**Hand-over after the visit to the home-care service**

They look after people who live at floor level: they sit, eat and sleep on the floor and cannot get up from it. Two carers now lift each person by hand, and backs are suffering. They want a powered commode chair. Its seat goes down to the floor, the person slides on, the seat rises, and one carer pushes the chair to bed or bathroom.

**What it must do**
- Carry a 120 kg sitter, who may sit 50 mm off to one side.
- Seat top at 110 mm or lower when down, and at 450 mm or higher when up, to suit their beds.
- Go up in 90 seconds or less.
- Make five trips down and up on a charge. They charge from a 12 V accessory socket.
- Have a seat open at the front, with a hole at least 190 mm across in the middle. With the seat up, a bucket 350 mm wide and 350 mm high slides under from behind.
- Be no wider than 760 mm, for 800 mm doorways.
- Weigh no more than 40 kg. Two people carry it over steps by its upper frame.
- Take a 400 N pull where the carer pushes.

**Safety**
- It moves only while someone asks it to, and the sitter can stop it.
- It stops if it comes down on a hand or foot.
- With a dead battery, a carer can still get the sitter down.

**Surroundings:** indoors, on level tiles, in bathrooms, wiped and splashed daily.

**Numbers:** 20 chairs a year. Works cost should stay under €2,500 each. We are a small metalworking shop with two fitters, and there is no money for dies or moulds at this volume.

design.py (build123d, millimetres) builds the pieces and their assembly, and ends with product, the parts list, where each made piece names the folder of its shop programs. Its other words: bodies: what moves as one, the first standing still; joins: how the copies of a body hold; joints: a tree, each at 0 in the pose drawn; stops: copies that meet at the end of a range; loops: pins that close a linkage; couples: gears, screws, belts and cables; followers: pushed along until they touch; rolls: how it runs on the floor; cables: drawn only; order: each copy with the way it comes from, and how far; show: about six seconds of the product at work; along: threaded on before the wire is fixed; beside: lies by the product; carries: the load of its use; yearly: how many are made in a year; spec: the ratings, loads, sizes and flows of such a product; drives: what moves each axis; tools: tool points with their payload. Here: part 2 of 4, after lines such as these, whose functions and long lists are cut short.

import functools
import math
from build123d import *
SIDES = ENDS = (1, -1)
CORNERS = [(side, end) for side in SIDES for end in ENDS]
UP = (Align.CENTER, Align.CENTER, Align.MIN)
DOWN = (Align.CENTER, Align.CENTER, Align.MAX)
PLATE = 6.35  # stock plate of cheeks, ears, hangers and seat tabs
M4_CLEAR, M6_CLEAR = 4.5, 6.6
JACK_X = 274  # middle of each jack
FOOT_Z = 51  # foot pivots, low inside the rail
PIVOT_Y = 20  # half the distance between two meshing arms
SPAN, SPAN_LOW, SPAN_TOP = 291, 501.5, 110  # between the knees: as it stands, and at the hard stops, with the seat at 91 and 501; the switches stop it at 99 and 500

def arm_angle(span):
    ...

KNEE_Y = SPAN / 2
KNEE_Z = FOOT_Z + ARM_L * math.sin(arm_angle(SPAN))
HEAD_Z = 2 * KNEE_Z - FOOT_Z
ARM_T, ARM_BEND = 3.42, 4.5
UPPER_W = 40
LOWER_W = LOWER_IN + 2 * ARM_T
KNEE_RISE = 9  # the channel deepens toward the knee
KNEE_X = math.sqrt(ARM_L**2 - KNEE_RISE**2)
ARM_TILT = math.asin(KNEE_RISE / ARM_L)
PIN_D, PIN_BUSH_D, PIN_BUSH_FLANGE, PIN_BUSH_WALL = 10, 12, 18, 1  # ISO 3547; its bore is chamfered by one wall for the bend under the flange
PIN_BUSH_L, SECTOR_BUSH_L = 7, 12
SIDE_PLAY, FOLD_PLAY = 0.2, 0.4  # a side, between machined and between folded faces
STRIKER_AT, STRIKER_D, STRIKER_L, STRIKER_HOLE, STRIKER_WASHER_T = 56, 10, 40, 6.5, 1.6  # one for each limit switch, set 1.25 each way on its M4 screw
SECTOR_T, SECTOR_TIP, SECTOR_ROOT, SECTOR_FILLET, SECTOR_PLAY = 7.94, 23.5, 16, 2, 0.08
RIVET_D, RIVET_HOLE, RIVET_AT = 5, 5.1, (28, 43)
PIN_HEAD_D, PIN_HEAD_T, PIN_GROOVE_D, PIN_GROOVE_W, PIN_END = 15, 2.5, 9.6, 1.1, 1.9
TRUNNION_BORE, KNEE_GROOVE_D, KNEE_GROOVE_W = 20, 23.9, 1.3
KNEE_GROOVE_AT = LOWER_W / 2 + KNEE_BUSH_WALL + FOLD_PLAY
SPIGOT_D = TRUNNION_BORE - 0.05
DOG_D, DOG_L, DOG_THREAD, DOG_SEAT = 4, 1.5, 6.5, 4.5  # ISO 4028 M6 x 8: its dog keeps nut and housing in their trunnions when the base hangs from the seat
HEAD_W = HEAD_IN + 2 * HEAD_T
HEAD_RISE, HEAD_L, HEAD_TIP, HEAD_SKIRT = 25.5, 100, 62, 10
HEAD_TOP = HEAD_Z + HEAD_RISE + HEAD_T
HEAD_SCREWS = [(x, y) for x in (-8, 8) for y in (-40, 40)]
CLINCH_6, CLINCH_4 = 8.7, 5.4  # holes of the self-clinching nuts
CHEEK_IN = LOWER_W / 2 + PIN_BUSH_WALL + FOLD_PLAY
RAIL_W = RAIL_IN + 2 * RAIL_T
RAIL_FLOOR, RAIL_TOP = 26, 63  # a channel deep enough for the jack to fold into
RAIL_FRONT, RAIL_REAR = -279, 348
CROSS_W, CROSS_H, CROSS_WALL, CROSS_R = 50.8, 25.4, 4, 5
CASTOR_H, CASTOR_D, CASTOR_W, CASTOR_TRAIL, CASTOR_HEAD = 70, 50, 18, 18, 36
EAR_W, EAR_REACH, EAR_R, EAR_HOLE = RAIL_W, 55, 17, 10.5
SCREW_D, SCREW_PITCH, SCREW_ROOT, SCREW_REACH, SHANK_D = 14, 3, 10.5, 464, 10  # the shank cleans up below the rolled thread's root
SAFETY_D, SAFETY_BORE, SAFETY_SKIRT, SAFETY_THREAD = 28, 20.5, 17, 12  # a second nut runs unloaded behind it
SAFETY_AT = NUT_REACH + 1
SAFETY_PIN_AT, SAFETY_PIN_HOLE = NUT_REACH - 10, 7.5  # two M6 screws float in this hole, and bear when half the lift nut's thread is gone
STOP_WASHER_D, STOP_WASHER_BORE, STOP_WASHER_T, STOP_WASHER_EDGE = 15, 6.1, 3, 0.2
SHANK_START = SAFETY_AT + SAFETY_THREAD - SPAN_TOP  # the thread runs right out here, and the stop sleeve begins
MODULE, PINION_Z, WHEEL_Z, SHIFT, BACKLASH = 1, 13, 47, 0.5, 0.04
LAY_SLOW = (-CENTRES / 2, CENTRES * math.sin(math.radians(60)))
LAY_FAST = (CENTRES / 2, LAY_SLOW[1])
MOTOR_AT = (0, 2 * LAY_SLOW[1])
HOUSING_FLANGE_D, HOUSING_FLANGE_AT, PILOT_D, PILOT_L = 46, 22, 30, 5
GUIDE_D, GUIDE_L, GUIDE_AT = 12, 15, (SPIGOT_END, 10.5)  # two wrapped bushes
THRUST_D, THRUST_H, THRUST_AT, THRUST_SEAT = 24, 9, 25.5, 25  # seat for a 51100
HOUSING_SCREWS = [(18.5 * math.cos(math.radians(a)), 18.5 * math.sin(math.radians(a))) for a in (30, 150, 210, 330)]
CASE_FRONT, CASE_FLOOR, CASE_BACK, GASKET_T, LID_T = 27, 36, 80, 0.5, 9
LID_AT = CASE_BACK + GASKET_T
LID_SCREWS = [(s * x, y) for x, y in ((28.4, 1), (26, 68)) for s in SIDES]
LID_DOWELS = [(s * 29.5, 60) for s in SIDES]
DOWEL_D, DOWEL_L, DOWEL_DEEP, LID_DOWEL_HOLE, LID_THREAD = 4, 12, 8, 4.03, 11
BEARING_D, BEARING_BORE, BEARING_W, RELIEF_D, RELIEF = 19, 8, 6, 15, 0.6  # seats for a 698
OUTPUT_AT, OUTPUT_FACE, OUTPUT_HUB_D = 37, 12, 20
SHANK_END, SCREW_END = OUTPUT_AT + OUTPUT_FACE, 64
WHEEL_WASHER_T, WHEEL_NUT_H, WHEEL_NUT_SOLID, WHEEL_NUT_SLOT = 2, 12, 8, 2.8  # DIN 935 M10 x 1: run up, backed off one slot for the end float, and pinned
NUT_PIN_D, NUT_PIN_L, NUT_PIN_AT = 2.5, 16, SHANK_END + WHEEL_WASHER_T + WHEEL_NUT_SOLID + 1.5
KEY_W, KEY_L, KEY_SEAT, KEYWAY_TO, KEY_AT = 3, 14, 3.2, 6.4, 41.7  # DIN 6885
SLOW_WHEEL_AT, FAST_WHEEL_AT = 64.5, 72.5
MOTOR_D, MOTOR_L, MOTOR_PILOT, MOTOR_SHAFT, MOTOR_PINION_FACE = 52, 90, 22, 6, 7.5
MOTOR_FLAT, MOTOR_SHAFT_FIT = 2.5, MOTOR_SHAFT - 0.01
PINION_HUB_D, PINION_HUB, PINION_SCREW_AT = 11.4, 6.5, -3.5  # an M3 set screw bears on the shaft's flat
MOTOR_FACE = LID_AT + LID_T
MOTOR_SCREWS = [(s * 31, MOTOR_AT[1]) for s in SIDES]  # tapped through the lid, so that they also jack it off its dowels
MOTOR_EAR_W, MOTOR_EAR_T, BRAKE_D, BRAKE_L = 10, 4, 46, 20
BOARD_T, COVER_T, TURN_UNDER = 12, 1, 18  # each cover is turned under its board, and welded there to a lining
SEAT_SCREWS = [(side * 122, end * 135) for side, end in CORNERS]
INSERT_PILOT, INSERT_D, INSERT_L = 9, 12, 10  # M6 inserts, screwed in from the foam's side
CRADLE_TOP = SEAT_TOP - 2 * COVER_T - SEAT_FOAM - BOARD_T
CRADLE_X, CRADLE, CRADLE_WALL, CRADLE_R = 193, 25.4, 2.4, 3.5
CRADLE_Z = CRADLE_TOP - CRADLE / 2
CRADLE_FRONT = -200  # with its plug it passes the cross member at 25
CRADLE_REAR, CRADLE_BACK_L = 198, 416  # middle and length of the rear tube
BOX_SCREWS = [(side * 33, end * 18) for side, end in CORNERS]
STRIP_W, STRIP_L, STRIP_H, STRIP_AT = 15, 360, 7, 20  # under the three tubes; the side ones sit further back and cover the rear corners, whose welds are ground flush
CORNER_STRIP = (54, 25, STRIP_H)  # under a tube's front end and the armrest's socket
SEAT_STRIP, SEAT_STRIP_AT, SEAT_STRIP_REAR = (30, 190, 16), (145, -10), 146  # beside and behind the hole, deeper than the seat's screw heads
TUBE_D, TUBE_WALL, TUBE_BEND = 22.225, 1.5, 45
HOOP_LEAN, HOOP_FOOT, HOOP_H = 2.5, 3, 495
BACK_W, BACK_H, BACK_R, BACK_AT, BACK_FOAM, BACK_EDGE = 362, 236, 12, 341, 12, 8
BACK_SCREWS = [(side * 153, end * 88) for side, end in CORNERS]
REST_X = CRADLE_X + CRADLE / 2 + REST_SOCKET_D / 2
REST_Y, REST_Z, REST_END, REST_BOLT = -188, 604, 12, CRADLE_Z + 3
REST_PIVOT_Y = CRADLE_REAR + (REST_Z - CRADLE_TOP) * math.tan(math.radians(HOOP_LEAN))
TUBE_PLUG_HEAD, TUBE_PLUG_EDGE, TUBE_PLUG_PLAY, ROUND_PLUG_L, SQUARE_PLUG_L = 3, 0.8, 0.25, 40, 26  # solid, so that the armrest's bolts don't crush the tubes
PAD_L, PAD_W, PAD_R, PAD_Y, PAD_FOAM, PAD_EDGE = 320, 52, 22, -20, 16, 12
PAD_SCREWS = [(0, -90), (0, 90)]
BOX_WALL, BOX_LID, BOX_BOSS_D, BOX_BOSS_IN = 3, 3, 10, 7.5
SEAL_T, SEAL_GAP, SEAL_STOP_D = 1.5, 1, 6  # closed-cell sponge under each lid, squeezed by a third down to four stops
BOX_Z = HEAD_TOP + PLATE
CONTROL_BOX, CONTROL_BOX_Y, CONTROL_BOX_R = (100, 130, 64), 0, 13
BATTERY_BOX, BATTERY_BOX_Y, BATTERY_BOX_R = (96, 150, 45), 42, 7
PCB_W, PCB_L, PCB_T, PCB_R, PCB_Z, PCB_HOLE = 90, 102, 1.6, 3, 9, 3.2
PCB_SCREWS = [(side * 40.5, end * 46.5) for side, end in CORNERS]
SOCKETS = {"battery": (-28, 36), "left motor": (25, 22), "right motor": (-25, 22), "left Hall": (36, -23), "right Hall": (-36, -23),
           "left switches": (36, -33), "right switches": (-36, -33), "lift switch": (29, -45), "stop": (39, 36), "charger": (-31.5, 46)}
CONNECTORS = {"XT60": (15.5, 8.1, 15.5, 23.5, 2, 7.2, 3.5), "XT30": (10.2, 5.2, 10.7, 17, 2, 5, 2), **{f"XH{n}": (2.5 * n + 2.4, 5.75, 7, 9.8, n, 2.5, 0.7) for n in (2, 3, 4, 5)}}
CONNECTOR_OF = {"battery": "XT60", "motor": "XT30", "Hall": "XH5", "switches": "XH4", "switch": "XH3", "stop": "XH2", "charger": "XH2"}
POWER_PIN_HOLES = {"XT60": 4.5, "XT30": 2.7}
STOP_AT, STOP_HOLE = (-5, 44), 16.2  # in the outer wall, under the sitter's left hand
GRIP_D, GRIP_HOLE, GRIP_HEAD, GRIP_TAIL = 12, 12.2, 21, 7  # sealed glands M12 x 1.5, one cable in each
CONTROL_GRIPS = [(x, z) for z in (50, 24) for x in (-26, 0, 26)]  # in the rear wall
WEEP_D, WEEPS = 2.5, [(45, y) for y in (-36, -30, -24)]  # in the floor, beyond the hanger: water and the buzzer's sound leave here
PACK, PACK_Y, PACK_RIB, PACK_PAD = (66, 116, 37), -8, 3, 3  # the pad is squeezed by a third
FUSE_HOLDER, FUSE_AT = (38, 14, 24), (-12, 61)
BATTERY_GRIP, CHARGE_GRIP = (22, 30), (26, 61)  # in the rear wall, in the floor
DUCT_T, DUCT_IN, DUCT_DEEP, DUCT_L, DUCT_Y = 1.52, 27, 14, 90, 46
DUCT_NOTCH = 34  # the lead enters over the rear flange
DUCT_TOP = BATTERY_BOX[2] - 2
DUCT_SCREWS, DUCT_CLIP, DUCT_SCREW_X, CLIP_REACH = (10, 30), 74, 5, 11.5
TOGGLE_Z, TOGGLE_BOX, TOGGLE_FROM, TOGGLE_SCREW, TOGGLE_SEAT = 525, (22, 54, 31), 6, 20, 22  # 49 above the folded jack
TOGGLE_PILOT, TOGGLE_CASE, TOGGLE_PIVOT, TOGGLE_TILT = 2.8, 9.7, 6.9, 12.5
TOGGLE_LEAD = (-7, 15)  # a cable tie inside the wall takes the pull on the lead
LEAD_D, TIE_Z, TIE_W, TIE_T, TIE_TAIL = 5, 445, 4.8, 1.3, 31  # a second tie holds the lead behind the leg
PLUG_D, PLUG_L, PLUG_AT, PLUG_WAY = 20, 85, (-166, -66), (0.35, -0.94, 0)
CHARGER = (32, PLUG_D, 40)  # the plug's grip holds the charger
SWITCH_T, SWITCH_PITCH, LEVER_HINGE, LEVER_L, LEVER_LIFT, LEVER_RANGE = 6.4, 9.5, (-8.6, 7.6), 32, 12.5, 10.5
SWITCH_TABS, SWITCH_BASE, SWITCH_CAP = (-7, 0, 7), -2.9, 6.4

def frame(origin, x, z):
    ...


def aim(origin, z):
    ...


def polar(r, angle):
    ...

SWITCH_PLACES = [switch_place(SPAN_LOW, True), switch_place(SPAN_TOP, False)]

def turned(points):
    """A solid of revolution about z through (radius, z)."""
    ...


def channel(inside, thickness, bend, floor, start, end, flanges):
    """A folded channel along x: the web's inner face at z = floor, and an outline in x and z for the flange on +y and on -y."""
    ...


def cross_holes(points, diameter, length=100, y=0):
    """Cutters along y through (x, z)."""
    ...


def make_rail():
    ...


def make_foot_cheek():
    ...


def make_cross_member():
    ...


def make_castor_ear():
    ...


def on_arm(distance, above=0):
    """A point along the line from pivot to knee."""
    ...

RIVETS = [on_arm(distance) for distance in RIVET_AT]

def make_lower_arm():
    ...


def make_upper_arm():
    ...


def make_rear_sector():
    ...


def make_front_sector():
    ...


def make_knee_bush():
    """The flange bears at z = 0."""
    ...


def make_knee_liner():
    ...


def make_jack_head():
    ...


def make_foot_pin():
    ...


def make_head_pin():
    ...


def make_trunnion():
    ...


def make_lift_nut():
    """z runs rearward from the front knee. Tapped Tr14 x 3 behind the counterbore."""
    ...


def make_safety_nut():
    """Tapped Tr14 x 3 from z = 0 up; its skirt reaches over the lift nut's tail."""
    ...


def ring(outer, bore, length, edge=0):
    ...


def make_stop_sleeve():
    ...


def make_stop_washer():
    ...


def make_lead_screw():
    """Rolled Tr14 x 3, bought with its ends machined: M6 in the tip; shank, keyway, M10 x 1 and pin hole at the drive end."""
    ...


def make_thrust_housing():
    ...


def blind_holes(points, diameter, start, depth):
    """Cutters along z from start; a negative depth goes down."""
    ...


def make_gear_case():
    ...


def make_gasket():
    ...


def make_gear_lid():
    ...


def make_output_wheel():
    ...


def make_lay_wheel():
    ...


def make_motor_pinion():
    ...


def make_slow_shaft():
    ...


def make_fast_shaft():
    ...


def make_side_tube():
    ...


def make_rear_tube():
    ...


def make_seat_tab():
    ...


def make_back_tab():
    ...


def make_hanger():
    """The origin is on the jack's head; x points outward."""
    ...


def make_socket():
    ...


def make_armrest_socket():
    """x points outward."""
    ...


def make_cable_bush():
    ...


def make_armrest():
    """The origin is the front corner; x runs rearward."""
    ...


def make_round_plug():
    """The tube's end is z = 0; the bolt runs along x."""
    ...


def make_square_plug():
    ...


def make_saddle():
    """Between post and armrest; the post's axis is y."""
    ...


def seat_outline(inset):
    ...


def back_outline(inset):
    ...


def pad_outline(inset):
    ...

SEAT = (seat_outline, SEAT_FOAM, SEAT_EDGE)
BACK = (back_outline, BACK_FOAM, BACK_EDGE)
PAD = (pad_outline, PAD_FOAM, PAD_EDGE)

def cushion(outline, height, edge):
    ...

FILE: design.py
def board(outline, screws):
    with BuildPart() as part:
        extrude(outline(COVER_T), amount=BOARD_T, dir=(0, 0, 1))
        with Locations(*screws):
            Hole(INSERT_PILOT / 2)
    return part.part


def foam(outline, thickness, edge):
    return cushion(outline(COVER_T), thickness, edge)


def stuffing(outline, thickness, edge):
    return cushion(outline(COVER_T), BOARD_T + thickness, edge)


def cover(outline, thickness, edge):
    """Drawn over the foam, down round the board's edge and under it."""
    with BuildPart() as part:
        with Locations((0, 0, -COVER_T)):
            add(cushion(outline(0), BOARD_T + thickness + 2 * COVER_T, edge + COVER_T))
        add(stuffing(outline, thickness, edge), mode=Mode.SUBTRACT)
        extrude(outline(TURN_UNDER), amount=COVER_T, dir=(0, 0, -1), mode=Mode.SUBTRACT)
    return part.part


def lining_outline(outline, screws):
    with BuildSketch() as sketch:
        add(outline(TURN_UNDER))
        with Locations(*screws):
            Circle(M6_CLEAR / 2, mode=Mode.SUBTRACT)
    return sketch.sketch


def lining(outline, screws):
    with BuildPart() as part:
        extrude(lining_outline(outline, screws), amount=COVER_T, dir=(0, 0, 1))
    return part.part


def make_seat_board():
    return board(seat_outline, SEAT_SCREWS)


def make_seat_foam():
    return foam(*SEAT)


def make_seat_cover():
    return cover(*SEAT)


def make_seat_lining():
    return lining(seat_outline, SEAT_SCREWS)


def make_back_board():
    return board(back_outline, BACK_SCREWS)


def make_back_foam():
    return foam(*BACK)


def make_back_cover():
    return cover(*BACK)


def make_back_lining():
    return lining(back_outline, BACK_SCREWS)


def make_pad_board():
    return board(pad_outline, PAD_SCREWS)


def make_pad_foam():
    return foam(*PAD)


def make_pad_cover():
    return cover(*PAD)


def make_pad_lining():
    return lining(pad_outline, PAD_SCREWS)


# ---------------------------------------------------------------- boxes


def lid_screws(size):
    return [(side * (size[0] / 2 - BOX_BOSS_IN), end * (size[1] / 2 - BOX_BOSS_IN)) for side, end in CORNERS]


def box_rim(size, radius):
    """The walls, with a post in each corner."""
    width, length, _ = size
    with BuildSketch() as room:
        RectangleRounded(width - 2 * BOX_WALL, length - 2 * BOX_WALL, radius - BOX_WALL)
        with Locations(*lid_screws(size)):
            Circle(BOX_BOSS_D / 2, mode=Mode.SUBTRACT)
        with Locations(*[(x + math.copysign(BOX_BOSS_D / 2, x), y + math.copysign(BOX_BOSS_D / 2, y)) for x, y in lid_screws(size)]):
            Rectangle(BOX_BOSS_D, BOX_BOSS_D, mode=Mode.SUBTRACT)
    with BuildSketch() as rim:
        RectangleRounded(width, length, radius)
        add(room.sketch, mode=Mode.SUBTRACT)
    return rim.sketch


def seal_outline(size, radius):
    with BuildSketch() as sketch:
        add(box_rim(size, radius))
        with Locations(*lid_screws(size)):
            Circle(SEAL_STOP_D / 2, mode=Mode.SUBTRACT)
    return sketch.sketch


def lid_seal(size, radius):
    with BuildPart() as seal:
        extrude(seal_outline(size, radius), amount=SEAL_T, dir=(0, 0, 1))
    return seal.part


def make_control_seal():
    return lid_seal(CONTROL_BOX, CONTROL_BOX_R)


def make_battery_seal():
    return lid_seal(BATTERY_BOX, BATTERY_BOX_R)


def box_shell(size, radius, offset):
    """An open box with corner posts for M3 inserts, and holes for the hanger's screws."""
    width, length, height = size
    with BuildPart() as box:
        with BuildSketch():
            RectangleRounded(width, length, radius)
        extrude(amount=BOX_WALL)
        chamfer(box.faces().sort_by(Axis.Z)[0].edges(), 1)
        extrude(Plane.XY.offset(BOX_WALL) * box_rim(size, radius), amount=height - BOX_WALL - SEAL_GAP, dir=(0, 0, 1))
        add(blind_holes(lid_screws(size), SEAL_STOP_D, height, -SEAL_GAP))
        add(blind_holes(lid_screws(size), 4, height, -8), mode=Mode.SUBTRACT)
        add(blind_holes([(x, y - offset) for x, y in BOX_SCREWS], 5.5, 0, BOX_WALL), mode=Mode.SUBTRACT)
    return box.part


def box_lid(size, radius):
    """A lid with a lip that drops inside the walls."""
    width, length, _ = size
    inset = 2 * (BOX_WALL + 0.3)
    with BuildPart() as lid:
        with BuildSketch():
            RectangleRounded(width, length, radius)
        extrude(amount=BOX_LID)
        fillet(lid.faces().sort_by(Axis.Z)[-1].edges(), 2)
        with BuildSketch():
            Rectangle(width - inset, length - inset)
            Rectangle(width - inset - 4, length - inset - 4, mode=Mode.SUBTRACT)
            with Locations(*lid_screws(size)):
                Rectangle(2 * BOX_BOSS_D, 2 * BOX_BOSS_D, mode=Mode.SUBTRACT)
        extrude(amount=-2)
        with Locations(*lid_screws(size)):
            Hole(1.7)
    return lid.part


def grip_places(size, rear):
    return [frame((x, size[1] / 2, z), (1, 0, 0), (0, 1, 0)) for x, z in rear]


CONTROL_GRIP_PLACES = grip_places(CONTROL_BOX, CONTROL_GRIPS)
BATTERY_GRIP_PLACES = [*grip_places(BATTERY_BOX, [BATTERY_GRIP]), frame((*CHARGE_GRIP, 0), (0, 1, 0), (0, 0, -1))]
STOP_PLACE = frame((CONTROL_BOX[0] / 2, *STOP_AT), (0, 1, 0), (1, 0, 0))


def wall_holes(places, diameter):
    with BuildPart() as cutters:
        with BuildSketch(*places):
            Circle(diameter / 2)
        extrude(amount=-BOX_WALL)
    return cutters.part


def make_control_box():
    width, length, height = CONTROL_BOX
    with BuildPart() as box:
        add(box_shell(CONTROL_BOX, CONTROL_BOX_R, CONTROL_BOX_Y))
        add(blind_holes(PCB_SCREWS, 8, BOX_WALL, PCB_Z - BOX_WALL))
        add(blind_holes(PCB_SCREWS, 4, PCB_Z, -7), mode=Mode.SUBTRACT)
        with Locations(*[(-width / 2, 0, height - z) for z in (10, 22, 34)]):  # ribs toward the seat
            Box(3, length - 3 * CONTROL_BOX_R, 3)
        add(blind_holes(WEEPS, WEEP_D, 0, BOX_WALL), mode=Mode.SUBTRACT)
        add([wall_holes(CONTROL_GRIP_PLACES, GRIP_HOLE), wall_holes([STOP_PLACE], STOP_HOLE)], mode=Mode.SUBTRACT)
    return box.part


def make_control_lid():
    width, length, _ = CONTROL_BOX
    with BuildPart() as lid:
        add(box_lid(CONTROL_BOX, CONTROL_BOX_R))
        with BuildSketch(Plane.XY.offset(BOX_LID)):  # four raised panels
            with GridLocations(width / 2 - 11, length / 2 - 11, 2, 2):
                RectangleRounded(width / 2 - 18, length / 2 - 18, 8)
        extrude(amount=2)
        chamfer(lid.faces().group_by(Axis.Z)[-1].edges(), 1.2)
    return lid.part


def make_battery_box():
    width = BATTERY_BOX[0]
    with BuildPart() as box:
        add(box_shell(BATTERY_BOX, BATTERY_BOX_R, BATTERY_BOX_Y))
        with Locations(*[(s * 15, PACK_Y, BOX_WALL) for s in SIDES]):  # the pack lies on ribs, over the screw heads
            Box(3, PACK[1], PACK_RIB, align=UP)
        with BuildSketch(Plane.XY.offset(BOX_WALL)):  # fences for the pack and the fuse holder
            with Locations(*[(s * (PACK[0] / 2 + 1.3), PACK_Y + y) for s in SIDES for y in (-34, 34)]):
                Rectangle(2, 16)
            with Locations(*[(-8, PACK_Y + e * (PACK[1] / 2 + 1.3)) for e in ENDS]):
                Rectangle(40, 2)
            with Locations(*[(FUSE_AT[0] + s * (FUSE_HOLDER[0] / 2 + 1.3), FUSE_AT[1]) for s in SIDES]):
                Rectangle(2, FUSE_HOLDER[1])
        extrude(amount=10)
        with Locations(*[(-width / 2 + BOX_WALL, DUCT_Y + DUCT_SCREW_X, DUCT_TOP - z) for z in DUCT_SCREWS]):  # pads for the duct's M4 inserts
            Cylinder(5.5, 5, rotation=(0, 90, 0), align=UP)
            Cylinder(2.5, 12, rotation=(0, 90, 0), mode=Mode.SUBTRACT)
        add(wall_holes(BATTERY_GRIP_PLACES, GRIP_HOLE), mode=Mode.SUBTRACT)
    return box.part


def make_battery_lid():
    width, length, _ = BATTERY_BOX
    with BuildPart() as lid:
        add(box_lid(BATTERY_BOX, BATTERY_BOX_R))
        with BuildSketch(Plane.XY.offset(BOX_LID)):  # raised over its rear half
            with Locations((0, length / 5)):
                RectangleRounded(width - 8, length / 2 - 12, 6)
        extrude(amount=4)
        fillet(lid.faces().sort_by(Axis.Z)[-1].edges(), 3)
        with Locations((0, length / 5, 0)):
            Box(width - 20, length / 2 - 24, 4, align=UP, mode=Mode.SUBTRACT)
    return lid.part


def pack_pad_outline():
    with BuildSketch() as sketch:
        RectangleRounded(PACK[0] - 6, PACK[0], 5)
    return sketch.sketch


def make_pack_pad():
    with BuildPart() as pad:
        extrude(pack_pad_outline(), amount=PACK_PAD)
    return pad.part


def duct_flange(start):
    with BuildSketch() as sketch:
        with Locations((start, DUCT_T)):
            Rectangle(DUCT_L - start, DUCT_DEEP - DUCT_T, align=Align.MIN)
        fillet(sketch.vertices().group_by(Axis.Y)[-1], 3)
    return sketch.sketch


def make_duct():
    """Carries the right motor's lead down past the jack; x runs down."""
    with BuildPart() as duct:
        add(channel(DUCT_IN, DUCT_T, DUCT_T, 0, 0, DUCT_L, [duct_flange(0), duct_flange(DUCT_NOTCH)]))
        with Locations(*[(x, -DUCT_SCREW_X) for x in DUCT_SCREWS]):
            Hole(M4_CLEAR / 2)
        with Locations((DUCT_CLIP, -DUCT_SCREW_X)):
            Hole(CLINCH_4 / 2)
    return duct.part


def make_switch_housing():
    """Sits on the armrest's leg, whose axis is y."""
    width, length, top = TOGGLE_BOX
    with BuildPart() as housing:
        with BuildSketch(Plane.XY.offset(TOGGLE_FROM)):
            RectangleRounded(width, length, 5)
        extrude(amount=top - TOGGLE_FROM)
        fillet(housing.faces().sort_by(Axis.Z)[-1].edges(), 2)
        Cylinder(TUBE_D / 2, 2 * length, rotation=(90, 0, 0), mode=Mode.SUBTRACT)
        Box(width - 6, 26, top - BOX_WALL, align=UP, mode=Mode.SUBTRACT)
        Hole(3.1, top)
        with Locations(*[(0, end * TOGGLE_SCREW, top) for end in ENDS]):
            CounterBoreHole(2, 3.8, top - TOGGLE_SEAT)
        with Locations(Location((0, *TOGGLE_LEAD), (0, 90, 0))):  # the lead leaves rearward
            Cylinder(2.6, width, align=UP, mode=Mode.SUBTRACT)
    return housing.part


def make_control_board():
    with BuildPart() as pcb:
        with BuildSketch():
            RectangleRounded(PCB_W, PCB_L, PCB_R)
            with Locations(*PCB_SCREWS):
                Circle(PCB_HOLE / 2, mode=Mode.SUBTRACT)
            for name, at in SOCKETS.items():
                if (kind := CONNECTOR_OF[name.split()[-1]]) in POWER_PIN_HOLES:
                    with Locations(at), GridLocations(CONNECTORS[kind][5], 0, 2, 1):
                        Circle(POWER_PIN_HOLES[kind] / 2, mode=Mode.SUBTRACT)
        extrude(amount=PCB_T)
    return pcb.part


# ---------------------------------------------------------------- standard parts

KEY_SIZE = {2: 1.5, 4: 3, 5: 4, 6: 5}
CAP_HEAD = {2: 3.8, 4: 7, 5: 8.5, 6: 10}
BUTTON_HEAD = {4: (7.6, 2.2, 2.5), 5: (9.5, 2.75, 3), 6: (10.5, 3.3, 4)}


def socket_screw(d, length, head, key, depth):
    """head: its outline from the shank round to the top."""
    tip = min(0.12 * d, 0.6)
    with BuildPart() as screw:
        add(turned([(0, -length), (d / 2 - tip, -length), (d / 2, tip - length), *head, (0, head[-1][1])]))
        with BuildSketch(Plane.XY.offset(head[-1][1])):
            RegularPolygon(key / 2, 6, major_radius=False)
        extrude(amount=-depth, mode=Mode.SUBTRACT)
    return screw.part


def make_cap_screw(d, length):
    r = CAP_HEAD[d] / 2
    return socket_screw(d, length, [(d / 2, 0), (r, 0), (r, 0.9 * d), (0.9 * r, d)], KEY_SIZE[d], 0.55 * d)


def make_button_screw(d, length):
    across, high, key = BUTTON_HEAD[d]
    r = across / 2
    return socket_screw(d, length, [(d / 2, 0), (r, 0), (r, 0.15 * high), (0.9 * r, 0.4 * high), (0.7 * r, 0.75 * high), (0.42 * r, high)], key, 0.6 * high)


def make_countersunk_screw():
    return socket_screw(6, 16, [(3, -3.72), (6.72, 0)], 4, 2.5)


def make_set_screw(d, length):
    return socket_screw(d, length, [(d / 2, 0)], d / 2, 0.38 * length)


def make_dog_screw():
    with BuildPart() as screw:
        add(make_set_screw(6, DOG_THREAD))
        with Locations((0, 0, -DOG_THREAD)):
            Cylinder(DOG_D / 2, DOG_L, align=DOWN)
    return screw.part


def make_pan_screw(d, length, across, high, point):
    with BuildPart() as screw:
        add(turned([(0, -length), (d / 2 - 0.4 * point, -length), (d / 2, point - length), (d / 2, 0), (across / 2, 0), (across / 2, 0.5 * high), (0.3 * across, high), (0, high)]))
        with Locations(Location((0, 0, high)), Location((0, 0, high), (0, 0, 90))):
            Box(0.5 * across, 0.6, 0.55 * high, align=DOWN, mode=Mode.SUBTRACT)
    return screw.part


def make_nut(d, flats, high, collar=0):
    with BuildPart() as nut:
        with BuildSketch():
            RegularPolygon(flats / 2, 6, major_radius=False)
        extrude(amount=high)
        add(turned([(0, 0), (flats / 2, 0), (0.6 * flats, 0.08 * flats), (0.6 * flats, high - 0.08 * flats), (flats / 2, high), (0, high)]), mode=Mode.INTERSECT)
        if collar:
            with Locations((0, 0, high)):
                Cone(0.47 * flats, 0.4 * flats, collar, align=UP)
        Hole(d / 2)
    return nut.part


def make_wheel_nut():
    with BuildPart() as nut:
        add(make_nut(10, 16, WHEEL_NUT_H))
        with Locations(*[Location((0, 0, WHEEL_NUT_SOLID), (0, 0, turn)) for turn in (0, 60, 120)]):
            Box(WHEEL_NUT_SLOT, 2 * NUT_PIN_L, WHEEL_NUT_H, align=UP, mode=Mode.SUBTRACT)
    return nut.part


def make_spring_pin():
    with BuildPart() as pin:
        Cylinder(NUT_PIN_D / 2, NUT_PIN_L)
        chamfer(pin.edges().filter_by(GeomType.CIRCLE), 0.25)
        Hole(0.3 * NUT_PIN_D)
        Box(0.3, NUT_PIN_D, NUT_PIN_L, align=(Align.CENTER, Align.MAX, Align.CENTER), mode=Mode.SUBTRACT)
    return pin.part


def make_rivet():
    r, head, high, grip = RIVET_D / 2, 0.875 * RIVET_D, 0.6 * RIVET_D, ARM_T + SECTOR_T
    with BuildPart() as rivet:
        with BuildSketch(Plane.XZ):
            with BuildLine():
                TangentArc((0, high), (head, 0), tangent=(1, 0))
                Polyline((head, 0), (r, 0), (r, -grip), (head, -grip))
                TangentArc((0, -grip - high), (head, -grip), tangent=(1, 0))
                Line((0, high), (0, -grip - high))
            make_face()
        revolve(axis=Axis.Z)
    return rivet.part


def make_clinch_nut(d, shank, across, high):
    return turned([(d / 2, -0.9), (shank / 2, -0.9), (shank / 2, 0), (across / 2, 0), (across / 2, high), (d / 2, high)])


def make_insert(d):
    return turned([(d / 2, -6), (d / 2 + 0.5, -6), (d / 2 + 0.5, 0), (d / 2, 0)])


def make_dowel():
    with BuildPart() as dowel:
        Cylinder(DOWEL_D / 2, DOWEL_L, align=UP)
        chamfer(dowel.edges().filter_by(GeomType.CIRCLE), 0.4)
    return dowel.part


def make_key():
    with BuildPart() as key:
        with BuildSketch():
            SlotOverall(KEY_L, KEY_W)
        extrude(amount=KEY_W)
    return key.part


def make_flanged_bush(length):
    bore, outer, flange, wall = PIN_D / 2, PIN_BUSH_D / 2, PIN_BUSH_FLANGE / 2, PIN_BUSH_WALL
    with BuildPart() as bush:
        with BuildSketch(Plane.XZ) as section:
            Polygon((bore, wall - length), (outer - 0.2, wall - length), (outer, wall - length + 0.6), (outer, 0), (flange, 0), (flange, wall), (bore, wall), align=None)
            fillet([section.vertices().sort_by_distance(corner)[0] for corner in ((outer, 0, 0), (bore, wall, 0))], wall)
        revolve(axis=Axis.Z)
    return bush.part


def make_circlip(groove, thickness, lug, back, hole, wide, gap):
    inner, across = groove / 2, (gap + wide) / 2
    with BuildPart() as clip:
        with BuildSketch():
            with Locations((0, 0.2 * back)):
                Circle(inner + 0.8 * back)
            with Locations(*[(s * across, -0.6 * inner) for s in SIDES]):
                Rectangle(wide, inner + lug, align=(Align.CENTER, Align.MAX))
            Circle(inner + lug, mode=Mode.INTERSECT)
            Circle(inner, mode=Mode.SUBTRACT)
            Rectangle(gap, inner + 2 * lug, align=(Align.CENTER, Align.MAX), mode=Mode.SUBTRACT)
            with Locations(*[(s * across, -math.sqrt((inner + lug - hole) ** 2 - across**2)) for s in SIDES]):
                Circle(hole / 2, mode=Mode.SUBTRACT)
        extrude(amount=thickness)
    return clip.part


def make_wood_insert():
    with BuildPart() as insert:
        Cylinder(INSERT_D / 2, INSERT_L, align=DOWN)
        Hole(3)
        with BuildSketch():
            RegularPolygon(3.1, 6, major_radius=False)
        extrude(amount=-4, mode=Mode.SUBTRACT)
    return insert.part


def make_bearing_inner():
    return ring(11.5, BEARING_BORE, BEARING_W)


def make_bearing_outer():
    return ring(BEARING_D, 11.7, BEARING_W, 0.3)


THRUST_BALL, THRUST_BALLS, THRUST_LOOSE_BORE = 4.762, 10, 11
THRUST_RACE = (SHANK_D + THRUST_D) / 4


def make_thrust_washer(bore, outer):
    with BuildPart() as washer:
        add(ring(outer, bore, (THRUST_H - 0.55 * THRUST_BALL) / 2))
        fillet(washer.edges().filter_by(GeomType.CIRCLE).group_by(Axis.Z)[0], 0.3)
        with Locations((0, 0, THRUST_H / 2 + 0.02 * THRUST_BALL - 0.02)):
            Torus(THRUST_RACE, 0.52 * THRUST_BALL, mode=Mode.SUBTRACT)
    return washer.part


def make_thrust_balls():
    with BuildPart() as balls:
        Cylinder(THRUST_RACE + 0.58 * THRUST_BALL, 0.35 * THRUST_BALL)
        Cylinder(THRUST_RACE - 0.58 * THRUST_BALL, THRUST_H, mode=Mode.SUBTRACT)
        with PolarLocations(THRUST_RACE, THRUST_BALLS):
            Sphere(THRUST_BALL / 2)
    return balls.part


def make_motor_stator():
    """Flange with two ears, can, magnets and end cap with brushes and Hall sensor; the mounting face is z = 0."""
    r, cap, bore = MOTOR_D / 2, MOTOR_L - 20, MOTOR_SHAFT / 2 + 0.03
    with BuildPart() as stator:
        with BuildSketch():
            SlotCenterToCenter(math.dist(*MOTOR_SCREWS), MOTOR_EAR_W)
            Circle(MOTOR_PILOT / 2, mode=Mode.SUBTRACT)
            with Locations(*[(x, 0) for x, _ in MOTOR_SCREWS]):
                Circle(M4_CLEAR / 2, mode=Mode.SUBTRACT)
        extrude(amount=MOTOR_EAR_T)
        add(turned([(bore, -2), (MOTOR_PILOT / 2 - 0.02, -2), (MOTOR_PILOT / 2 - 0.02, 0), (r - 1, 0), (r, 1), (r, cap - 1), (r - 0.8, cap - 1), (r - 0.8, cap), (r, cap), (r, MOTOR_L - 2), (r - 2, MOTOR_L),
                    (bore, MOTOR_L), (bore, cap + 6), (18, cap + 6), (18, 12), (bore, 12)]))
    return stator.part


def make_motor_brake():
    """Springs close it on the motor's shaft, and its coil opens it."""
    r, bore = BRAKE_D / 2, MOTOR_SHAFT / 2 + 0.03
    return turned([(bore, 0), (r, 0), (r, BRAKE_L - 3), (r - 3, BRAKE_L), (0, BRAKE_L), (0, BRAKE_L - 6), (bore, BRAKE_L - 6)])


def make_motor_rotor():
    """Shaft with its flat, armature, commutator and sensor magnet."""
    r, tip, tail = MOTOR_SHAFT_FIT / 2, FAST_WHEEL_AT - MOTOR_FACE, MOTOR_L + BRAKE_L / 2
    with BuildPart() as rotor:
        add(turned([(0, tip), (r - 0.4, tip), (r, tip + 0.4), (r, 12.2), (12, 12.2), (17.5, 18), (17.5, 56), (8, 60), (8, 71), (10, 71), (10, 75.8), (r, 75.8), (r, tail), (0, tail)]))
        with Locations((MOTOR_FLAT, 0, -3)):
            Box(r, 2 * r, -tip, align=(Align.MIN, Align.CENTER, Align.MAX), mode=Mode.SUBTRACT)
    return rotor.part


CASTOR_AXLE = (CASTOR_TRAIL, CASTOR_D / 2 - CASTOR_H)


def make_castor_head():
    return turned([(0, -8.4), (8.5, -8.4), (8.5, -6.4), (6, -6.4), (6, -4), (CASTOR_HEAD / 2, -4), (CASTOR_HEAD / 2, -1.5), (CASTOR_HEAD / 2 - 1.5, 0), (5, 0), (5, 14), (4, 15), (0, 15)])


def make_castor_fork():
    top, t, hub = -4.2, 2, 22
    x, z = CASTOR_AXLE
    with BuildPart() as fork:
        with BuildSketch(Plane.XY.offset(top)):
            Circle(CASTOR_HEAD / 2)
            Rectangle(25, hub + 2 * t)
            Circle(6.1, mode=Mode.SUBTRACT)
        extrude(amount=-t)
        for s in SIDES:
            with BuildSketch(Plane.XZ.offset(s * (hub + t) / 2)):
                Polygon((-12.5, top - t), (x - 6, z - 5), (x + 7.5, z + 2), (12.5, top - t), align=None)
                with Locations(CASTOR_AXLE):
                    Circle(8)
            extrude(amount=t / 2, both=True)
        with BuildSketch(Plane.XZ):
            Polygon((8, z + 27), (x + 8, z + 27), (x + 20, z + 22), (x + 28, z + 22), (x + 28, z + 25), (x + 21, z + 25), (x + 9, z + 30), (8, z + 30), align=None)
        extrude(amount=hub / 2, both=True)
        add(cross_holes([CASTOR_AXLE], 6, hub))
        for s in SIDES:
            add(cross_holes([CASTOR_AXLE], 10, 2.4, s * (hub / 2 + t + 1.2)))
    return fork.part


def make_castor_wheel():
    with BuildPart() as wheel:
        with Locations(Location((CASTOR_AXLE[0], 0, CASTOR_AXLE[1]), (90, 0, 0))):
            Cylinder(CASTOR_D / 2, CASTOR_W)
            fillet(wheel.edges().filter_by(GeomType.CIRCLE), 3.5)
            Cylinder(18.5, CASTOR_W, mode=Mode.SUBTRACT)
            Cylinder(18.5, CASTOR_W / 2)
            Cylinder(7, 21.6)
            Cylinder(3.1, 22, mode=Mode.SUBTRACT)
    return wheel.part


def make_limit_switch():
    with BuildPart() as case:
        with Locations((0, 2.2)):
            Box(19.8, 10.2, SWITCH_T, align=UP)
        chamfer(case.edges().filter_by(Axis.Z), 0.4)
        with Locations(*[(s * SWITCH_PITCH / 2, 0) for s in SIDES]):
            Hole(1.18)
        with Locations((*LEVER_HINGE, SWITCH_T / 2)):
            Cylinder(0.65, 3.8, mode=Mode.SUBTRACT)
        with Locations((-2.5, 5.9, SWITCH_T / 2)):
            Box(2.9, 2.8, 2.1, mode=Mode.SUBTRACT)
    return case.part


def make_limit_terminals():
    """The cap in which the three terminals and their wires are potted."""
    with BuildPart() as cap:
        with Locations((0, SWITCH_BASE - SWITCH_CAP / 2)):
            Box(19, SWITCH_CAP, SWITCH_T, align=UP)
        chamfer(cap.faces().sort_by(Axis.Y)[0].edges(), 0.6)
    return cap.part


def make_limit_lever():
    with BuildPart() as lever:
        with Locations(Location((*LEVER_HINGE, SWITCH_T / 2), (0, 0, LEVER_LIFT))):
            Cylinder(0.6, 3.6)
            Box(LEVER_L, 0.3, 3.6, align=(Align.MIN, Align.CENTER, Align.CENTER))
        with Locations(Location((-2.5, 7.58, SWITCH_T / 2), (90, 0, 0))):
            Cylinder(1, 2.55)
    return lever.part


def make_lift_switch():
    """The case seats behind the panel at z = 0; the lever swings along x."""
    with BuildPart() as switch:
        Box(13.2, 7.9, TOGGLE_CASE, align=DOWN)
        add(turned([(0, 0), (3, 0), (3, 8.6), (2.6, 9), (2.2, 9), (2.2, 4.6), (0, 4.6)]))
        with Locations(*[(x, 0, -TOGGLE_CASE) for x in (-4.7, 0, 4.7)]):
            Box(0.8, 2, 4.2, align=DOWN)
    return switch.part


def make_lift_lever():
    with BuildPart() as lever:
        Sphere(2.16)
        Cone(1, 1.5, 11, align=UP)
        with Locations((0, 0, 11)):
            Sphere(1.5)
    return lever.part


def make_stop_body():
    return turned([(0, -9.5), (8, -9.5), (8, 0), (10, 0), (10, 4), (9, 5), (6.7, 5), (6.7, 0), (0, 0)])


def make_stop_head():
    with BuildPart() as head:
        with Locations((0, 0, 13)):
            Cylinder(15, 14, align=UP)
        fillet(head.edges().group_by(Axis.Z)[-1], 7)
        with Locations((0, 0, 4)):
            Cylinder(6.56, 10, align=UP)
    return head.part


def make_stop_nut():
    with BuildPart() as nut:
        with Locations((0, 0, -6)):
            add(ring(20, 16, 4))
        with PolarLocations(10, 12):
            Cylinder(1, 20, mode=Mode.SUBTRACT)
    return nut.part


def make_stop_contacts():
    with BuildPart() as contacts:
        with Locations((0, 0, -9.5)):
            Box(20, 20, 6, align=DOWN)
            Box(17.3, 17.8, 18.5, align=DOWN)
        with Locations((0, 0, -28)):
            with GridLocations(8.8, 13.3, 2, 2):
                Box(2.8, 0.5, 6, align=DOWN)
    return contacts.part


def make_cord_grip():
    """Body, sealing ring and dome nut; the wall's outer face is z = 0."""
    r = GRIP_D / 2
    with BuildPart() as grip:
        add(turned([(3.5, -GRIP_TAIL), (r - 0.7, -GRIP_TAIL), (r, 0.7 - GRIP_TAIL), (r, 0), (7.2, 0), (7.2, 5), (6.2, 5), (6.2, 6), (7.2, 6), (7.2, GRIP_HEAD), (3.5, GRIP_HEAD)]))
        fillet(grip.faces().sort_by(Axis.Z)[-1].outer_wire().edges(), 3)
        for z, high in ((1, 4), (6, 7.5)):
            with Locations((0, 0, z)):
                add(make_nut(GRIP_D, 15, high))
    return grip.part


def make_p_clip():
    with BuildPart() as clip:
        with BuildSketch(Plane.XZ):
            with Locations((0, 4.7)):
                Circle(4.7)
            Rectangle(16.5, 2.6, align=Align.MIN)
            with Locations((0, 4.7)):
                Circle(3.5, mode=Mode.SUBTRACT)
        extrude(amount=5, both=True)
        with Locations((CLIP_REACH, 0)):
            Hole(2.2)
    return clip.part


def make_cable_tie():
    with BuildPart() as tie:
        add(ring(7, 5, 2.5))
        with Locations((3, 0)):
            Box(4, 4.5, 2.5, align=(Align.MIN, Align.CENTER, Align.MIN))
    return tie.part


LEAD_AT = (TUBE_D + LEAD_D) / 2


def make_lead_tie():
    """Round the armrest's leg and the lead behind it; head and tail point along x."""
    leg, lead = TUBE_D / 2, LEAD_D / 2
    slope = math.asin((leg - lead) / LEAD_AT)
    with BuildPart() as tie:
        with BuildSketch():
            Rectangle(leg + 7, 7, align=(Align.MIN, Align.CENTER))
            Rectangle(TIE_TAIL, TIE_T, align=(Align.MIN, Align.CENTER))
            for grown, mode in ((TIE_T, Mode.ADD), (0, Mode.SUBTRACT)):
                (x0, y0), (x1, y1) = polar(leg + grown, slope), polar(lead + grown, slope)
                Polygon((x0, y0), (x1, LEAD_AT + y1), (-x1, LEAD_AT + y1), (-x0, y0), align=None, mode=mode)
                Circle(leg + grown, mode=mode)
                with Locations((0, LEAD_AT)):
                    Circle(lead + grown, mode=mode)
        extrude(amount=TIE_W / 2, both=True)
    return tie.part


def make_block(size, radius):
    with BuildPart() as block:
        Box(*size, align=UP)
        fillet(block.edges().filter_by(Axis.Y), radius)
    return block.part


CONNECTOR_WALL = 0.8


def keyed_outline(kind, inset):
    """Two corners are cut off, so that a plug goes in one way only. The pins lie on x."""
    length, width, *_ = CONNECTORS[kind]
    with BuildSketch() as sketch:
        with Locations((0, -0.5 if "XH" in kind else 0)):
            Rectangle(length - 2 * inset, width - 2 * inset)
        chamfer(sketch.vertices().group_by(Axis.Y if "XH" in kind else Axis.X)[0], width / 4 - 0.6 * inset)
    return sketch.sketch


def connector_pins(kind, tight=0):
    _, _, high, _, count, pitch, d = CONNECTORS[kind]
    return blind_holes([((n - (count - 1) / 2) * pitch, 0) for n in range(count)], d - tight, high / 3, 0.6 * high)


def make_board_socket(kind):
    high = CONNECTORS[kind][2]
    with BuildPart() as socket:
        extrude(keyed_outline(kind, 0), amount=high, dir=(0, 0, 1))
        extrude(Plane.XY.offset(high / 3) * keyed_outline(kind, CONNECTOR_WALL), amount=high, dir=(0, 0, 1), mode=Mode.SUBTRACT)
        add(connector_pins(kind))
    return socket.part


def make_lead_plug(kind):
    high, mated = CONNECTORS[kind][2:4]
    with BuildPart() as plug:
        extrude(Plane.XY.offset(high) * keyed_outline(kind, 0), amount=mated - high, dir=(0, 0, 1))
        extrude(Plane.XY.offset(high) * keyed_outline(kind, CONNECTOR_WALL + 0.05), amount=0.6 * high, dir=(0, 0, -1))
        add(connector_pins(kind, 0.02), mode=Mode.SUBTRACT)
    return plug.part


def make_charge_plug():
    r = PLUG_D / 2
    with BuildPart() as plug:
        add(turned([(0, 0), (5, 0), (6, 12), (r - 1, 12), (r - 1, PLUG_L - 14), (5, PLUG_L - 6), (2.5, PLUG_L - 6), (2.5, PLUG_L), (0, PLUG_L)]))
        with BuildSketch(Plane.XY.offset(10)):
            RectangleRounded(*CHARGER[:2], 6)
        extrude(amount=CHARGER[2])
    return plug.part


# ---------------------------------------------------------------- places


def arm_place(side, end, upper):
    up, slope = (-1 if upper else 1), arm_angle(SPAN) - ARM_TILT
    c, s = math.cos(slope), math.sin(slope)
    return frame((side * JACK_X, end * PIVOT_Y, HEAD_Z if upper else FOOT_Z), (0, end * c, up * s), (0, -end * s, up * c))


def beside(side, y, z, out, way=1):
    """On an axis across a jack, so far out from its middle; z points outward if way is 1."""
    return frame((side * (JACK_X + out), y, z), (0, 1, 0), (side * way, 0, 0))


def drive(side, at=(0, 0), u=0, turn=0):
    return frame((side * JACK_X, KNEE_Y, KNEE_Z), (-1, 0, 0), (0, 1, 0)) * Location((*at, u), (0, 0, turn))


def meshed(wheel_at, wheel_turn, pinion_at):
    """The turn that sets a pinion's teeth between its wheel's."""
    line = math.degrees(math.atan2(pinion_at[1] - wheel_at[1], pinion_at[0] - wheel_at[0]))
    return line + 180 - (180 - WHEEL_Z * (line - wheel_turn)) / PINION_Z


SLOW_TURN = meshed((0, 0), 0, LAY_SLOW)
FAST_TURN = meshed(LAY_SLOW, SLOW_TURN, LAY_FAST)
MOTOR_TURN = meshed(LAY_FAST, FAST_TURN, MOTOR_AT)
FLIP = Rot(180, 0, 0)

PINION = {s: drive(s, MOTOR_AT, FAST_WHEEL_AT + MOTOR_PINION_FACE, MOTOR_TURN) * FLIP for s in SIDES}
RAIL_END = {1: RAIL_REAR, -1: RAIL_FRONT}
EAR = {(s, e): frame((s * JACK_X, RAIL_END[e] + e * PLATE, CASTOR_H), (0, e, 0), (0, 0, 1)) for s, e in CORNERS}
CASTOR = {(s, e): frame((s * JACK_X, RAIL_END[e] + e * EAR_REACH, CASTOR_H), (0, -1, 0), (0, 0, 1)) for s, e in CORNERS}
HANGER = {s: frame((s * JACK_X, 0, HEAD_TOP), (s, 0, 0), (0, 0, 1)) for s in SIDES}
HEAD = {s: frame((s * JACK_X, 0, HEAD_Z), (0, 1, 0), (0, 0, -1)) for s in SIDES}
STRIKERS = [arm_place(s, e, True) * aim((on_arm(STRIKER_AT)[0], -s * e * UPPER_W / 2, on_arm(STRIKER_AT)[1]), (0, -s * e, 0)) for s, e in CORNERS]
ARMS = [(arm_place(s, e, upper), e, s * e, width) for upper, width in ((False, LOWER_W), (True, UPPER_W)) for s, e in CORNERS]
SECTORS = {end: [place * frame((0, flange * (width / 2 - ARM_T - SECTOR_T / 2) + SECTOR_T / 2, 0), (KNEE_X, 0, KNEE_RISE), (0, -1, 0)) for place, e, flange, width in ARMS if e == end]
           for end in ENDS}  # inboard at the foot and outboard at the head, so that they pass when the jack lies flat
RIVET_PLACES = [place * aim((x, flange * width / 2, z), (0, flange, 0)) for place, _, flange, width in ARMS for x, z in RIVETS]
PIVOTS = [(s, e * PIVOT_Y, z, width, out) for z, width, out in ((FOOT_Z, LOWER_W, -1), (HEAD_Z, UPPER_W, 1)) for s, e in CORNERS]
LIMITS = [HANGER[s] * place for s in SIDES for place in SWITCH_PLACES]
CORNER_AT = (CRADLE_X - CRADLE / 2 + CORNER_STRIP[0] / 2, CRADLE_FRONT - TUBE_PLUG_HEAD + CORNER_STRIP[1] / 2)
SEAT_STRIPS = [*[Pos(s * SEAT_STRIP_AT[0], SEAT_STRIP_AT[1], CRADLE_TOP - SEAT_STRIP[2]) for s in SIDES], Location((0, SEAT_STRIP_REAR, CRADLE_TOP - SEAT_STRIP[2]), (0, 0, 90))]
HOOP = Location((0, CRADLE_REAR, CRADLE_TOP), (-HOOP_LEAN, 0, 0))
SEAT_PLACE = Pos(0, 0, CRADLE_TOP + COVER_T)
BACK_PLACE = HOOP * Location((0, TUBE_D / 2 - COVER_T, BACK_AT), (90, 0, 0))
PAD_PLACE = {s: Pos(s * REST_X, PAD_Y, REST_Z + TUBE_D / 2 + COVER_T) for s in SIDES}
UNDER = Pos(0, 0, -COVER_T)
BOARD_HOLES = [*[SEAT_PLACE * Pos(*p) for p in SEAT_SCREWS], *[BACK_PLACE * Pos(*p) for p in BACK_SCREWS], *[PAD_PLACE[s] * Pos(*p) for s in SIDES for p in PAD_SCREWS]]
CONTROL = Pos(JACK_X, CONTROL_BOX_Y, BOX_Z)
BATTERY = Pos(-JACK_X, BATTERY_BOX_Y, BOX_Z)
LID_POSTS = [*[CONTROL * Pos(*p, CONTROL_BOX[2]) for p in lid_screws(CONTROL_BOX)], *[BATTERY * Pos(*p, BATTERY_BOX[2]) for p in lid_screws(BATTERY_BOX)]]
STOP = CONTROL * STOP_PLACE
GRIPS = [*[CONTROL * place for place in CONTROL_GRIP_PLACES], *[BATTERY * place for place in BATTERY_GRIP_PLACES]]
DUCT = BATTERY * frame((-BATTERY_BOX[0] / 2 - DUCT_T, DUCT_Y, DUCT_TOP), (0, 0, -1), (-1, 0, 0))
CLIP = DUCT * Location((DUCT_CLIP, CLIP_REACH - DUCT_SCREW_X, 0), (0, 0, -90))
TOGGLE = frame((REST_X, REST_Y, TOGGLE_Z), (0, 1, 0), (1, 0, 0))
LIFT_SWITCH = TOGGLE * Location((0, 0, TOGGLE_BOX[2] - BOX_WALL), (0, 0, 90))
PLUG = aim((*PLUG_AT, PLUG_D / 2), PLUG_WAY)
PACK_Z = BOX_WALL + PACK_RIB
PACK_PLUG = BATTERY * frame((0, BATTERY_BOX[1] / 2 - BOX_WALL - CONNECTORS["XT60"][1] / 2, BOX_WALL + FUSE_HOLDER[2] + CONNECTORS["XT60"][0] / 2), (0, 0, 1), (-1, 0, 0))
SOCKET_PLACES = {kind: [CONTROL * Pos(*at, PCB_Z + PCB_T) for name, at in SOCKETS.items() if CONNECTOR_OF[name.split()[-1]] == kind] for kind in CONNECTORS}

if __name__ == "__main__":
    rail, cheek, ear = make_rail(), make_foot_cheek(), make_castor_ear()
    castor_head, castor_wheel, castor_fork = make_castor_head(), make_castor_wheel(), make_castor_fork()
    lower_arm, upper_arm, jack_head, foot_pin, head_pin, trunnion = make_lower_arm(), make_upper_arm(), make_jack_head(), make_foot_pin(), make_head_pin(), make_trunnion()
    rear_sector, front_sector, rivet = make_rear_sector(), make_front_sector(), make_rivet()
    pin_bush, sector_bush, knee_bush, knee_liner = make_flanged_bush(PIN_BUSH_L), make_flanged_bush(SECTOR_BUSH_L), make_knee_bush(), make_knee_liner()
    pin_clip, knee_clip = make_circlip(PIN_GROOVE_D, 1, 3.3, 1.8, 1.5, 3, 2.4), make_circlip(KNEE_GROOVE_D, 1.2, 4.4, 3, 2, 4, 4.2)
    lift_nut, lead_screw, stop_sleeve, stop_washer, housing = make_lift_nut(), make_lead_screw(), make_stop_sleeve(), make_stop_washer(), make_thrust_housing()
    gear_case, gasket, gear_lid, output_wheel, lay_wheel = make_gear_case(), make_gasket(), make_gear_lid(), make_output_wheel(), make_lay_wheel()
    slow_shaft, fast_shaft, motor_pinion, stator, rotor = make_slow_shaft(), make_fast_shaft(), make_motor_pinion(), make_motor_stator(), make_motor_rotor()
    seat_washer, balls, shaft_washer = make_thrust_washer(THRUST_LOOSE_BORE, THRUST_D), make_thrust_balls(), make_thrust_washer(SHANK_D, THRUST_D - 0.2)
    inner, outer, brake, safety_nut, spring_pin = make_bearing_inner(), make_bearing_outer(), make_motor_brake(), make_safety_nut(), make_spring_pin()
    guide, key, dowel, washer = ring(GUIDE_D, SHANK_D, GUIDE_L, 0.3), make_key(), make_dowel(), ring(20, 10.5, WHEEL_WASHER_T)
    striker, heavy_washer = ring(STRIKER_D, 4, STRIKER_L), ring(12, 4.3, STRIKER_WASHER_T)
    side_tube, seat_tab, back_tab, hanger, socket, cable_bush = make_side_tube(), make_seat_tab(), make_back_tab(), make_hanger(), make_socket(), make_cable_bush()
    armrest, saddle, pad_board, pad_foam, pad_cover, wood_insert = make_armrest(), make_saddle(), make_pad_board(), make_pad_foam(), make_pad_cover(), make_wood_insert()
    limit_switch, limit_lever, limit_terminals, cord_grip, strip = make_limit_switch(), make_limit_lever(), make_limit_terminals(), make_cord_grip(), make_block((STRIP_W, STRIP_L, STRIP_H), 2)
    square_plug, round_plug, m3_insert, m4_insert = make_square_plug(), make_round_plug(), make_insert(3), make_insert(4)
    rest_socket, pad_lining, grip_nut = make_armrest_socket(), make_pad_lining(), make_nut(GRIP_D, 18, 5)
    castor_nut, wheel_nut, lock_nut, head_nut = make_nut(10, 16, 8.4), make_wheel_nut(), make_nut(6, 10, 5.2, 1.8), make_clinch_nut(6, CLINCH_6, 11, 4)
    cap, button = functools.cache(make_cap_screw), functools.cache(make_button_screw)
    set_screw, sunk_screw, pan_screw, tapping_screw = make_dog_screw(), make_countersunk_screw(), make_pan_screw(3, 8, 5.6, 2.4, 0.4), make_pan_screw(3.5, 16, 6.6, 2.9, 2.8)
    bearings = [drive(s, at, u) for s in SIDES for at in (LAY_SLOW, LAY_FAST) for u in (CASE_FLOOR - BEARING_W, LID_AT)]
    rest_bolts = [(s, y, z, inside) for s in SIDES for y, z, inside in ((REST_Y, REST_BOLT, CRADLE / 2), (REST_PIVOT_Y, REST_Z, TUBE_D / 2))]

    assembly = Compound(children=[
        *[frame((s * JACK_X, 0, 0), (0, 1, 0), (0, 0, 1)) * rail for s in SIDES],  # Rail
        Pos(0, RAIL_FRONT + CROSS_W / 2, RAIL_TOP - CROSS_H / 2) * make_cross_member(),  # Cross member-1
        *[frame((s * JACK_X + w * CHEEK_IN, 0, 0), (0, w, 0), (w, 0, 0)) * cheek for s, w in CORNERS],  # Foot cheek
        *[EAR[c] * ear for c in CORNERS],  # Castor ear
        *[CASTOR[s, 1] * castor_head for s in SIDES],  # Rear castor head
        *[CASTOR[s, 1] * castor_fork for s in SIDES],  # Rear castor fork
        *[CASTOR[s, 1] * castor_wheel for s in SIDES],  # Rear castor wheel
        *[CASTOR[s, -1] * castor_head for s in SIDES],  # Front castor head
        *[CASTOR[s, -1] * castor_fork for s in SIDES],  # Front castor fork
        *[CASTOR[s, -1] * castor_wheel for s in SIDES],  # Front castor wheel
        *[CASTOR[c] * Pos(0, 0, PLATE) * castor_nut for c in CORNERS],  # Castor nut
        *[arm_place(s, e, False) * lower_arm for s, e in CORNERS],  # Lower arm
        *[arm_place(s, e, True) * upper_arm for s, e in CORNERS],  # Upper arm
        *[place * rear_sector for place in SECTORS[1]],  # Rear sector
        *[place * front_sector for place in SECTORS[-1]],  # Front sector
        *[place * rivet for place in RIVET_PLACES],  # Sector rivet
        *[beside(s, y, z, out * width / 2, out) * sector_bush for s, y, z, width, out in PIVOTS],  # Sector bush
        *[beside(s, y, z, -out * width / 2, -out) * pin_bush for s, y, z, width, out in PIVOTS],  # Pivot bush
        *[beside(s, e * PIVOT_Y, FOOT_Z, RAIL_W / 2, -1) * foot_pin for s, e in CORNERS],  # Foot pin
        *[beside(s, e * PIVOT_Y, HEAD_Z, HEAD_W / 2, -1) * head_pin for s, e in CORNERS],  # Head pin
        *[beside(s, e * PIVOT_Y, z, -width / 2 - FOLD_PLAY - 0.05, -1) * pin_clip for z, width in ((FOOT_Z, RAIL_W), (HEAD_Z, HEAD_W)) for s, e in CORNERS],  # Pin circlip
        *[frame((s * JACK_X, e * KNEE_Y, KNEE_Z), (0, e, 0), (s, 0, 0)) * trunnion for s, e in CORNERS],  # Trunnion
        *[beside(s, e * KNEE_Y, KNEE_Z, w * LOWER_W / 2, w) * knee_bush for s, e in CORNERS for w in SIDES],  # Knee bush
        *[beside(s, e * KNEE_Y, KNEE_Z, w * UPPER_W / 2, -w) * knee_liner for s, e in CORNERS for w in SIDES],  # Knee liner
        *[beside(s, e * KNEE_Y, KNEE_Z, w * (KNEE_GROOVE_AT + 0.05), w) * knee_clip for s, e in CORNERS for w in SIDES],  # Knee circlip
        *[beside(s, e * KNEE_Y, KNEE_Z, SPIGOT_D / 2 + DOG_THREAD) * set_screw for s, e in CORNERS],  # Set screw
        *[HEAD[s] * jack_head for s in SIDES],  # Jack head
        *[HEAD[s] * Pos(y, x, -HEAD_RISE) * head_nut for s in SIDES for x, y in HEAD_SCREWS],  # Head nut
        *[place * striker for place in STRIKERS],  # Striker
        *[place * Pos(0, 0, -ARM_T - STRIKER_WASHER_T) * heavy_washer for place in STRIKERS],  # Striker washer
        *[place * Pos(0, 0, -ARM_T - STRIKER_WASHER_T) * FLIP * button(4, 12) for place in STRIKERS],  # Striker screw
        *[drive(s, u=-SPAN) * lift_nut for s in SIDES],  # Lift nut
        *[drive(s, u=SAFETY_AT - SPAN) * safety_nut for s in SIDES],  # Safety nut
        *[drive(s) * aim((0, w * SAFETY_D / 2, SAFETY_PIN_AT - SPAN), (0, w, 0)) * button(6, 6) for s, w in CORNERS],  # Safety screw
        *[drive(s) * lead_screw for s in SIDES],  # Lead screw
        *[drive(s, u=SHANK_START) * stop_sleeve for s in SIDES],  # Stop sleeve
        *[drive(s, u=-SCREW_REACH - STOP_WASHER_T) * stop_washer for s in SIDES],  # Stop washer
        *[drive(s, u=-SCREW_REACH - STOP_WASHER_T) * FLIP * cap(6, 16) for s in SIDES],  # Tip screw
        *[drive(s) * housing for s in SIDES],  # Thrust housing
        *[drive(s, u=u) * guide for s in SIDES for u in GUIDE_AT],  # Guide bush
        *[drive(s, p, HOUSING_FLANGE_AT) * FLIP * button(4, 12) for s in SIDES for p in HOUSING_SCREWS],  # Housing screw
        *[drive(s, u=THRUST_AT) * seat_washer for s in SIDES],  # Thrust bearing housing washer
        *[drive(s, u=THRUST_AT + THRUST_H / 2) * balls for s in SIDES],  # Thrust bearing balls
        *[drive(s, u=THRUST_AT + THRUST_H) * FLIP * shaft_washer for s in SIDES],  # Thrust bearing shaft washer
        *[drive(s) * gear_case for s in SIDES],  # Gear case
        *[drive(s, u=CASE_BACK) * gasket for s in SIDES],  # Gasket
        *[drive(s, u=LID_AT) * gear_lid for s in SIDES],  # Gear lid
        *[drive(s, p, CASE_BACK - DOWEL_L / 2) * dowel for s in SIDES for p in LID_DOWELS],  # Lid dowel
        *[drive(s, p, MOTOR_FACE) * cap(4, 18) for s in SIDES for p in LID_SCREWS],  # Gear lid screw
        *[drive(s) * frame((KEY_SEAT, 0, KEY_AT), (0, 0, 1), (1, 0, 0)) * key for s in SIDES],  # Key
        *[drive(s, u=OUTPUT_AT) * output_wheel for s in SIDES],  # Output wheel
        *[drive(s, u=SHANK_END) * washer for s in SIDES],  # Wheel washer
        *[drive(s, u=SHANK_END + WHEEL_WASHER_T) * wheel_nut for s in SIDES],  # Wheel nut
        *[drive(s, u=NUT_PIN_AT) * Rot(90, 0, 0) * spring_pin for s in SIDES],  # Nut pin
        *[drive(s, LAY_SLOW, 0, SLOW_TURN) * slow_shaft for s in SIDES],  # Slow shaft
        *[drive(s, LAY_FAST, 0, FAST_TURN) * fast_shaft for s in SIDES],  # Fast shaft
        *[drive(s, *at) * lay_wheel for s in SIDES for at in ((LAY_SLOW, SLOW_WHEEL_AT, SLOW_TURN), (LAY_FAST, FAST_WHEEL_AT, FAST_TURN))],  # Lay wheel
        *[place * inner for place in bearings],  # Bearing inner ring
        *[place * outer for place in bearings],  # Bearing outer ring
        *[PINION[s] * motor_pinion for s in SIDES],  # Motor pinion
        *[PINION[s] * aim((MOTOR_FLAT + 4, 0, PINION_SCREW_AT), (1, 0, 0)) * make_set_screw(3, 4) for s in SIDES],  # Pinion screw
        *[drive(s, MOTOR_AT, MOTOR_FACE) * stator for s in SIDES],  # Motor stator
        *[drive(s, MOTOR_AT, MOTOR_FACE, MOTOR_TURN) * rotor for s in SIDES],  # Motor rotor
        *[drive(s, MOTOR_AT, MOTOR_FACE + MOTOR_L) * brake for s in SIDES],  # Motor brake
        *[drive(s, p, MOTOR_FACE + MOTOR_EAR_T) * cap(4, 12) for s in SIDES for p in MOTOR_SCREWS],  # Motor screw
        Pos(0, CRADLE_REAR, CRADLE_Z) * make_rear_tube(),  # Rear tube-1
        *[frame((s * CRADLE_X, 0, CRADLE_Z), (0, 1, 0), (0, 0, 1)) * side_tube for s in SIDES],  # Side tube
        *[frame((x, y, CRADLE_TOP - PLATE), (x, 0, 0), (0, 0, 1)) * seat_tab for x, y in SEAT_SCREWS],  # Seat tab
        *[HANGER[s] * hanger for s in SIDES],  # Hanger
        *[HANGER[s] * Pos(*p, PLATE) * sunk_screw for s in SIDES for p in HEAD_SCREWS],  # Hanger screw
        *[HOOP * Pos(s * CRADLE_X, 0) * socket for s in SIDES],  # Socket
        *[frame((s * REST_X, REST_Y, CRADLE_TOP - CRADLE), (s, 0, 0), (0, 0, 1)) * rest_socket for s in SIDES],  # Armrest socket
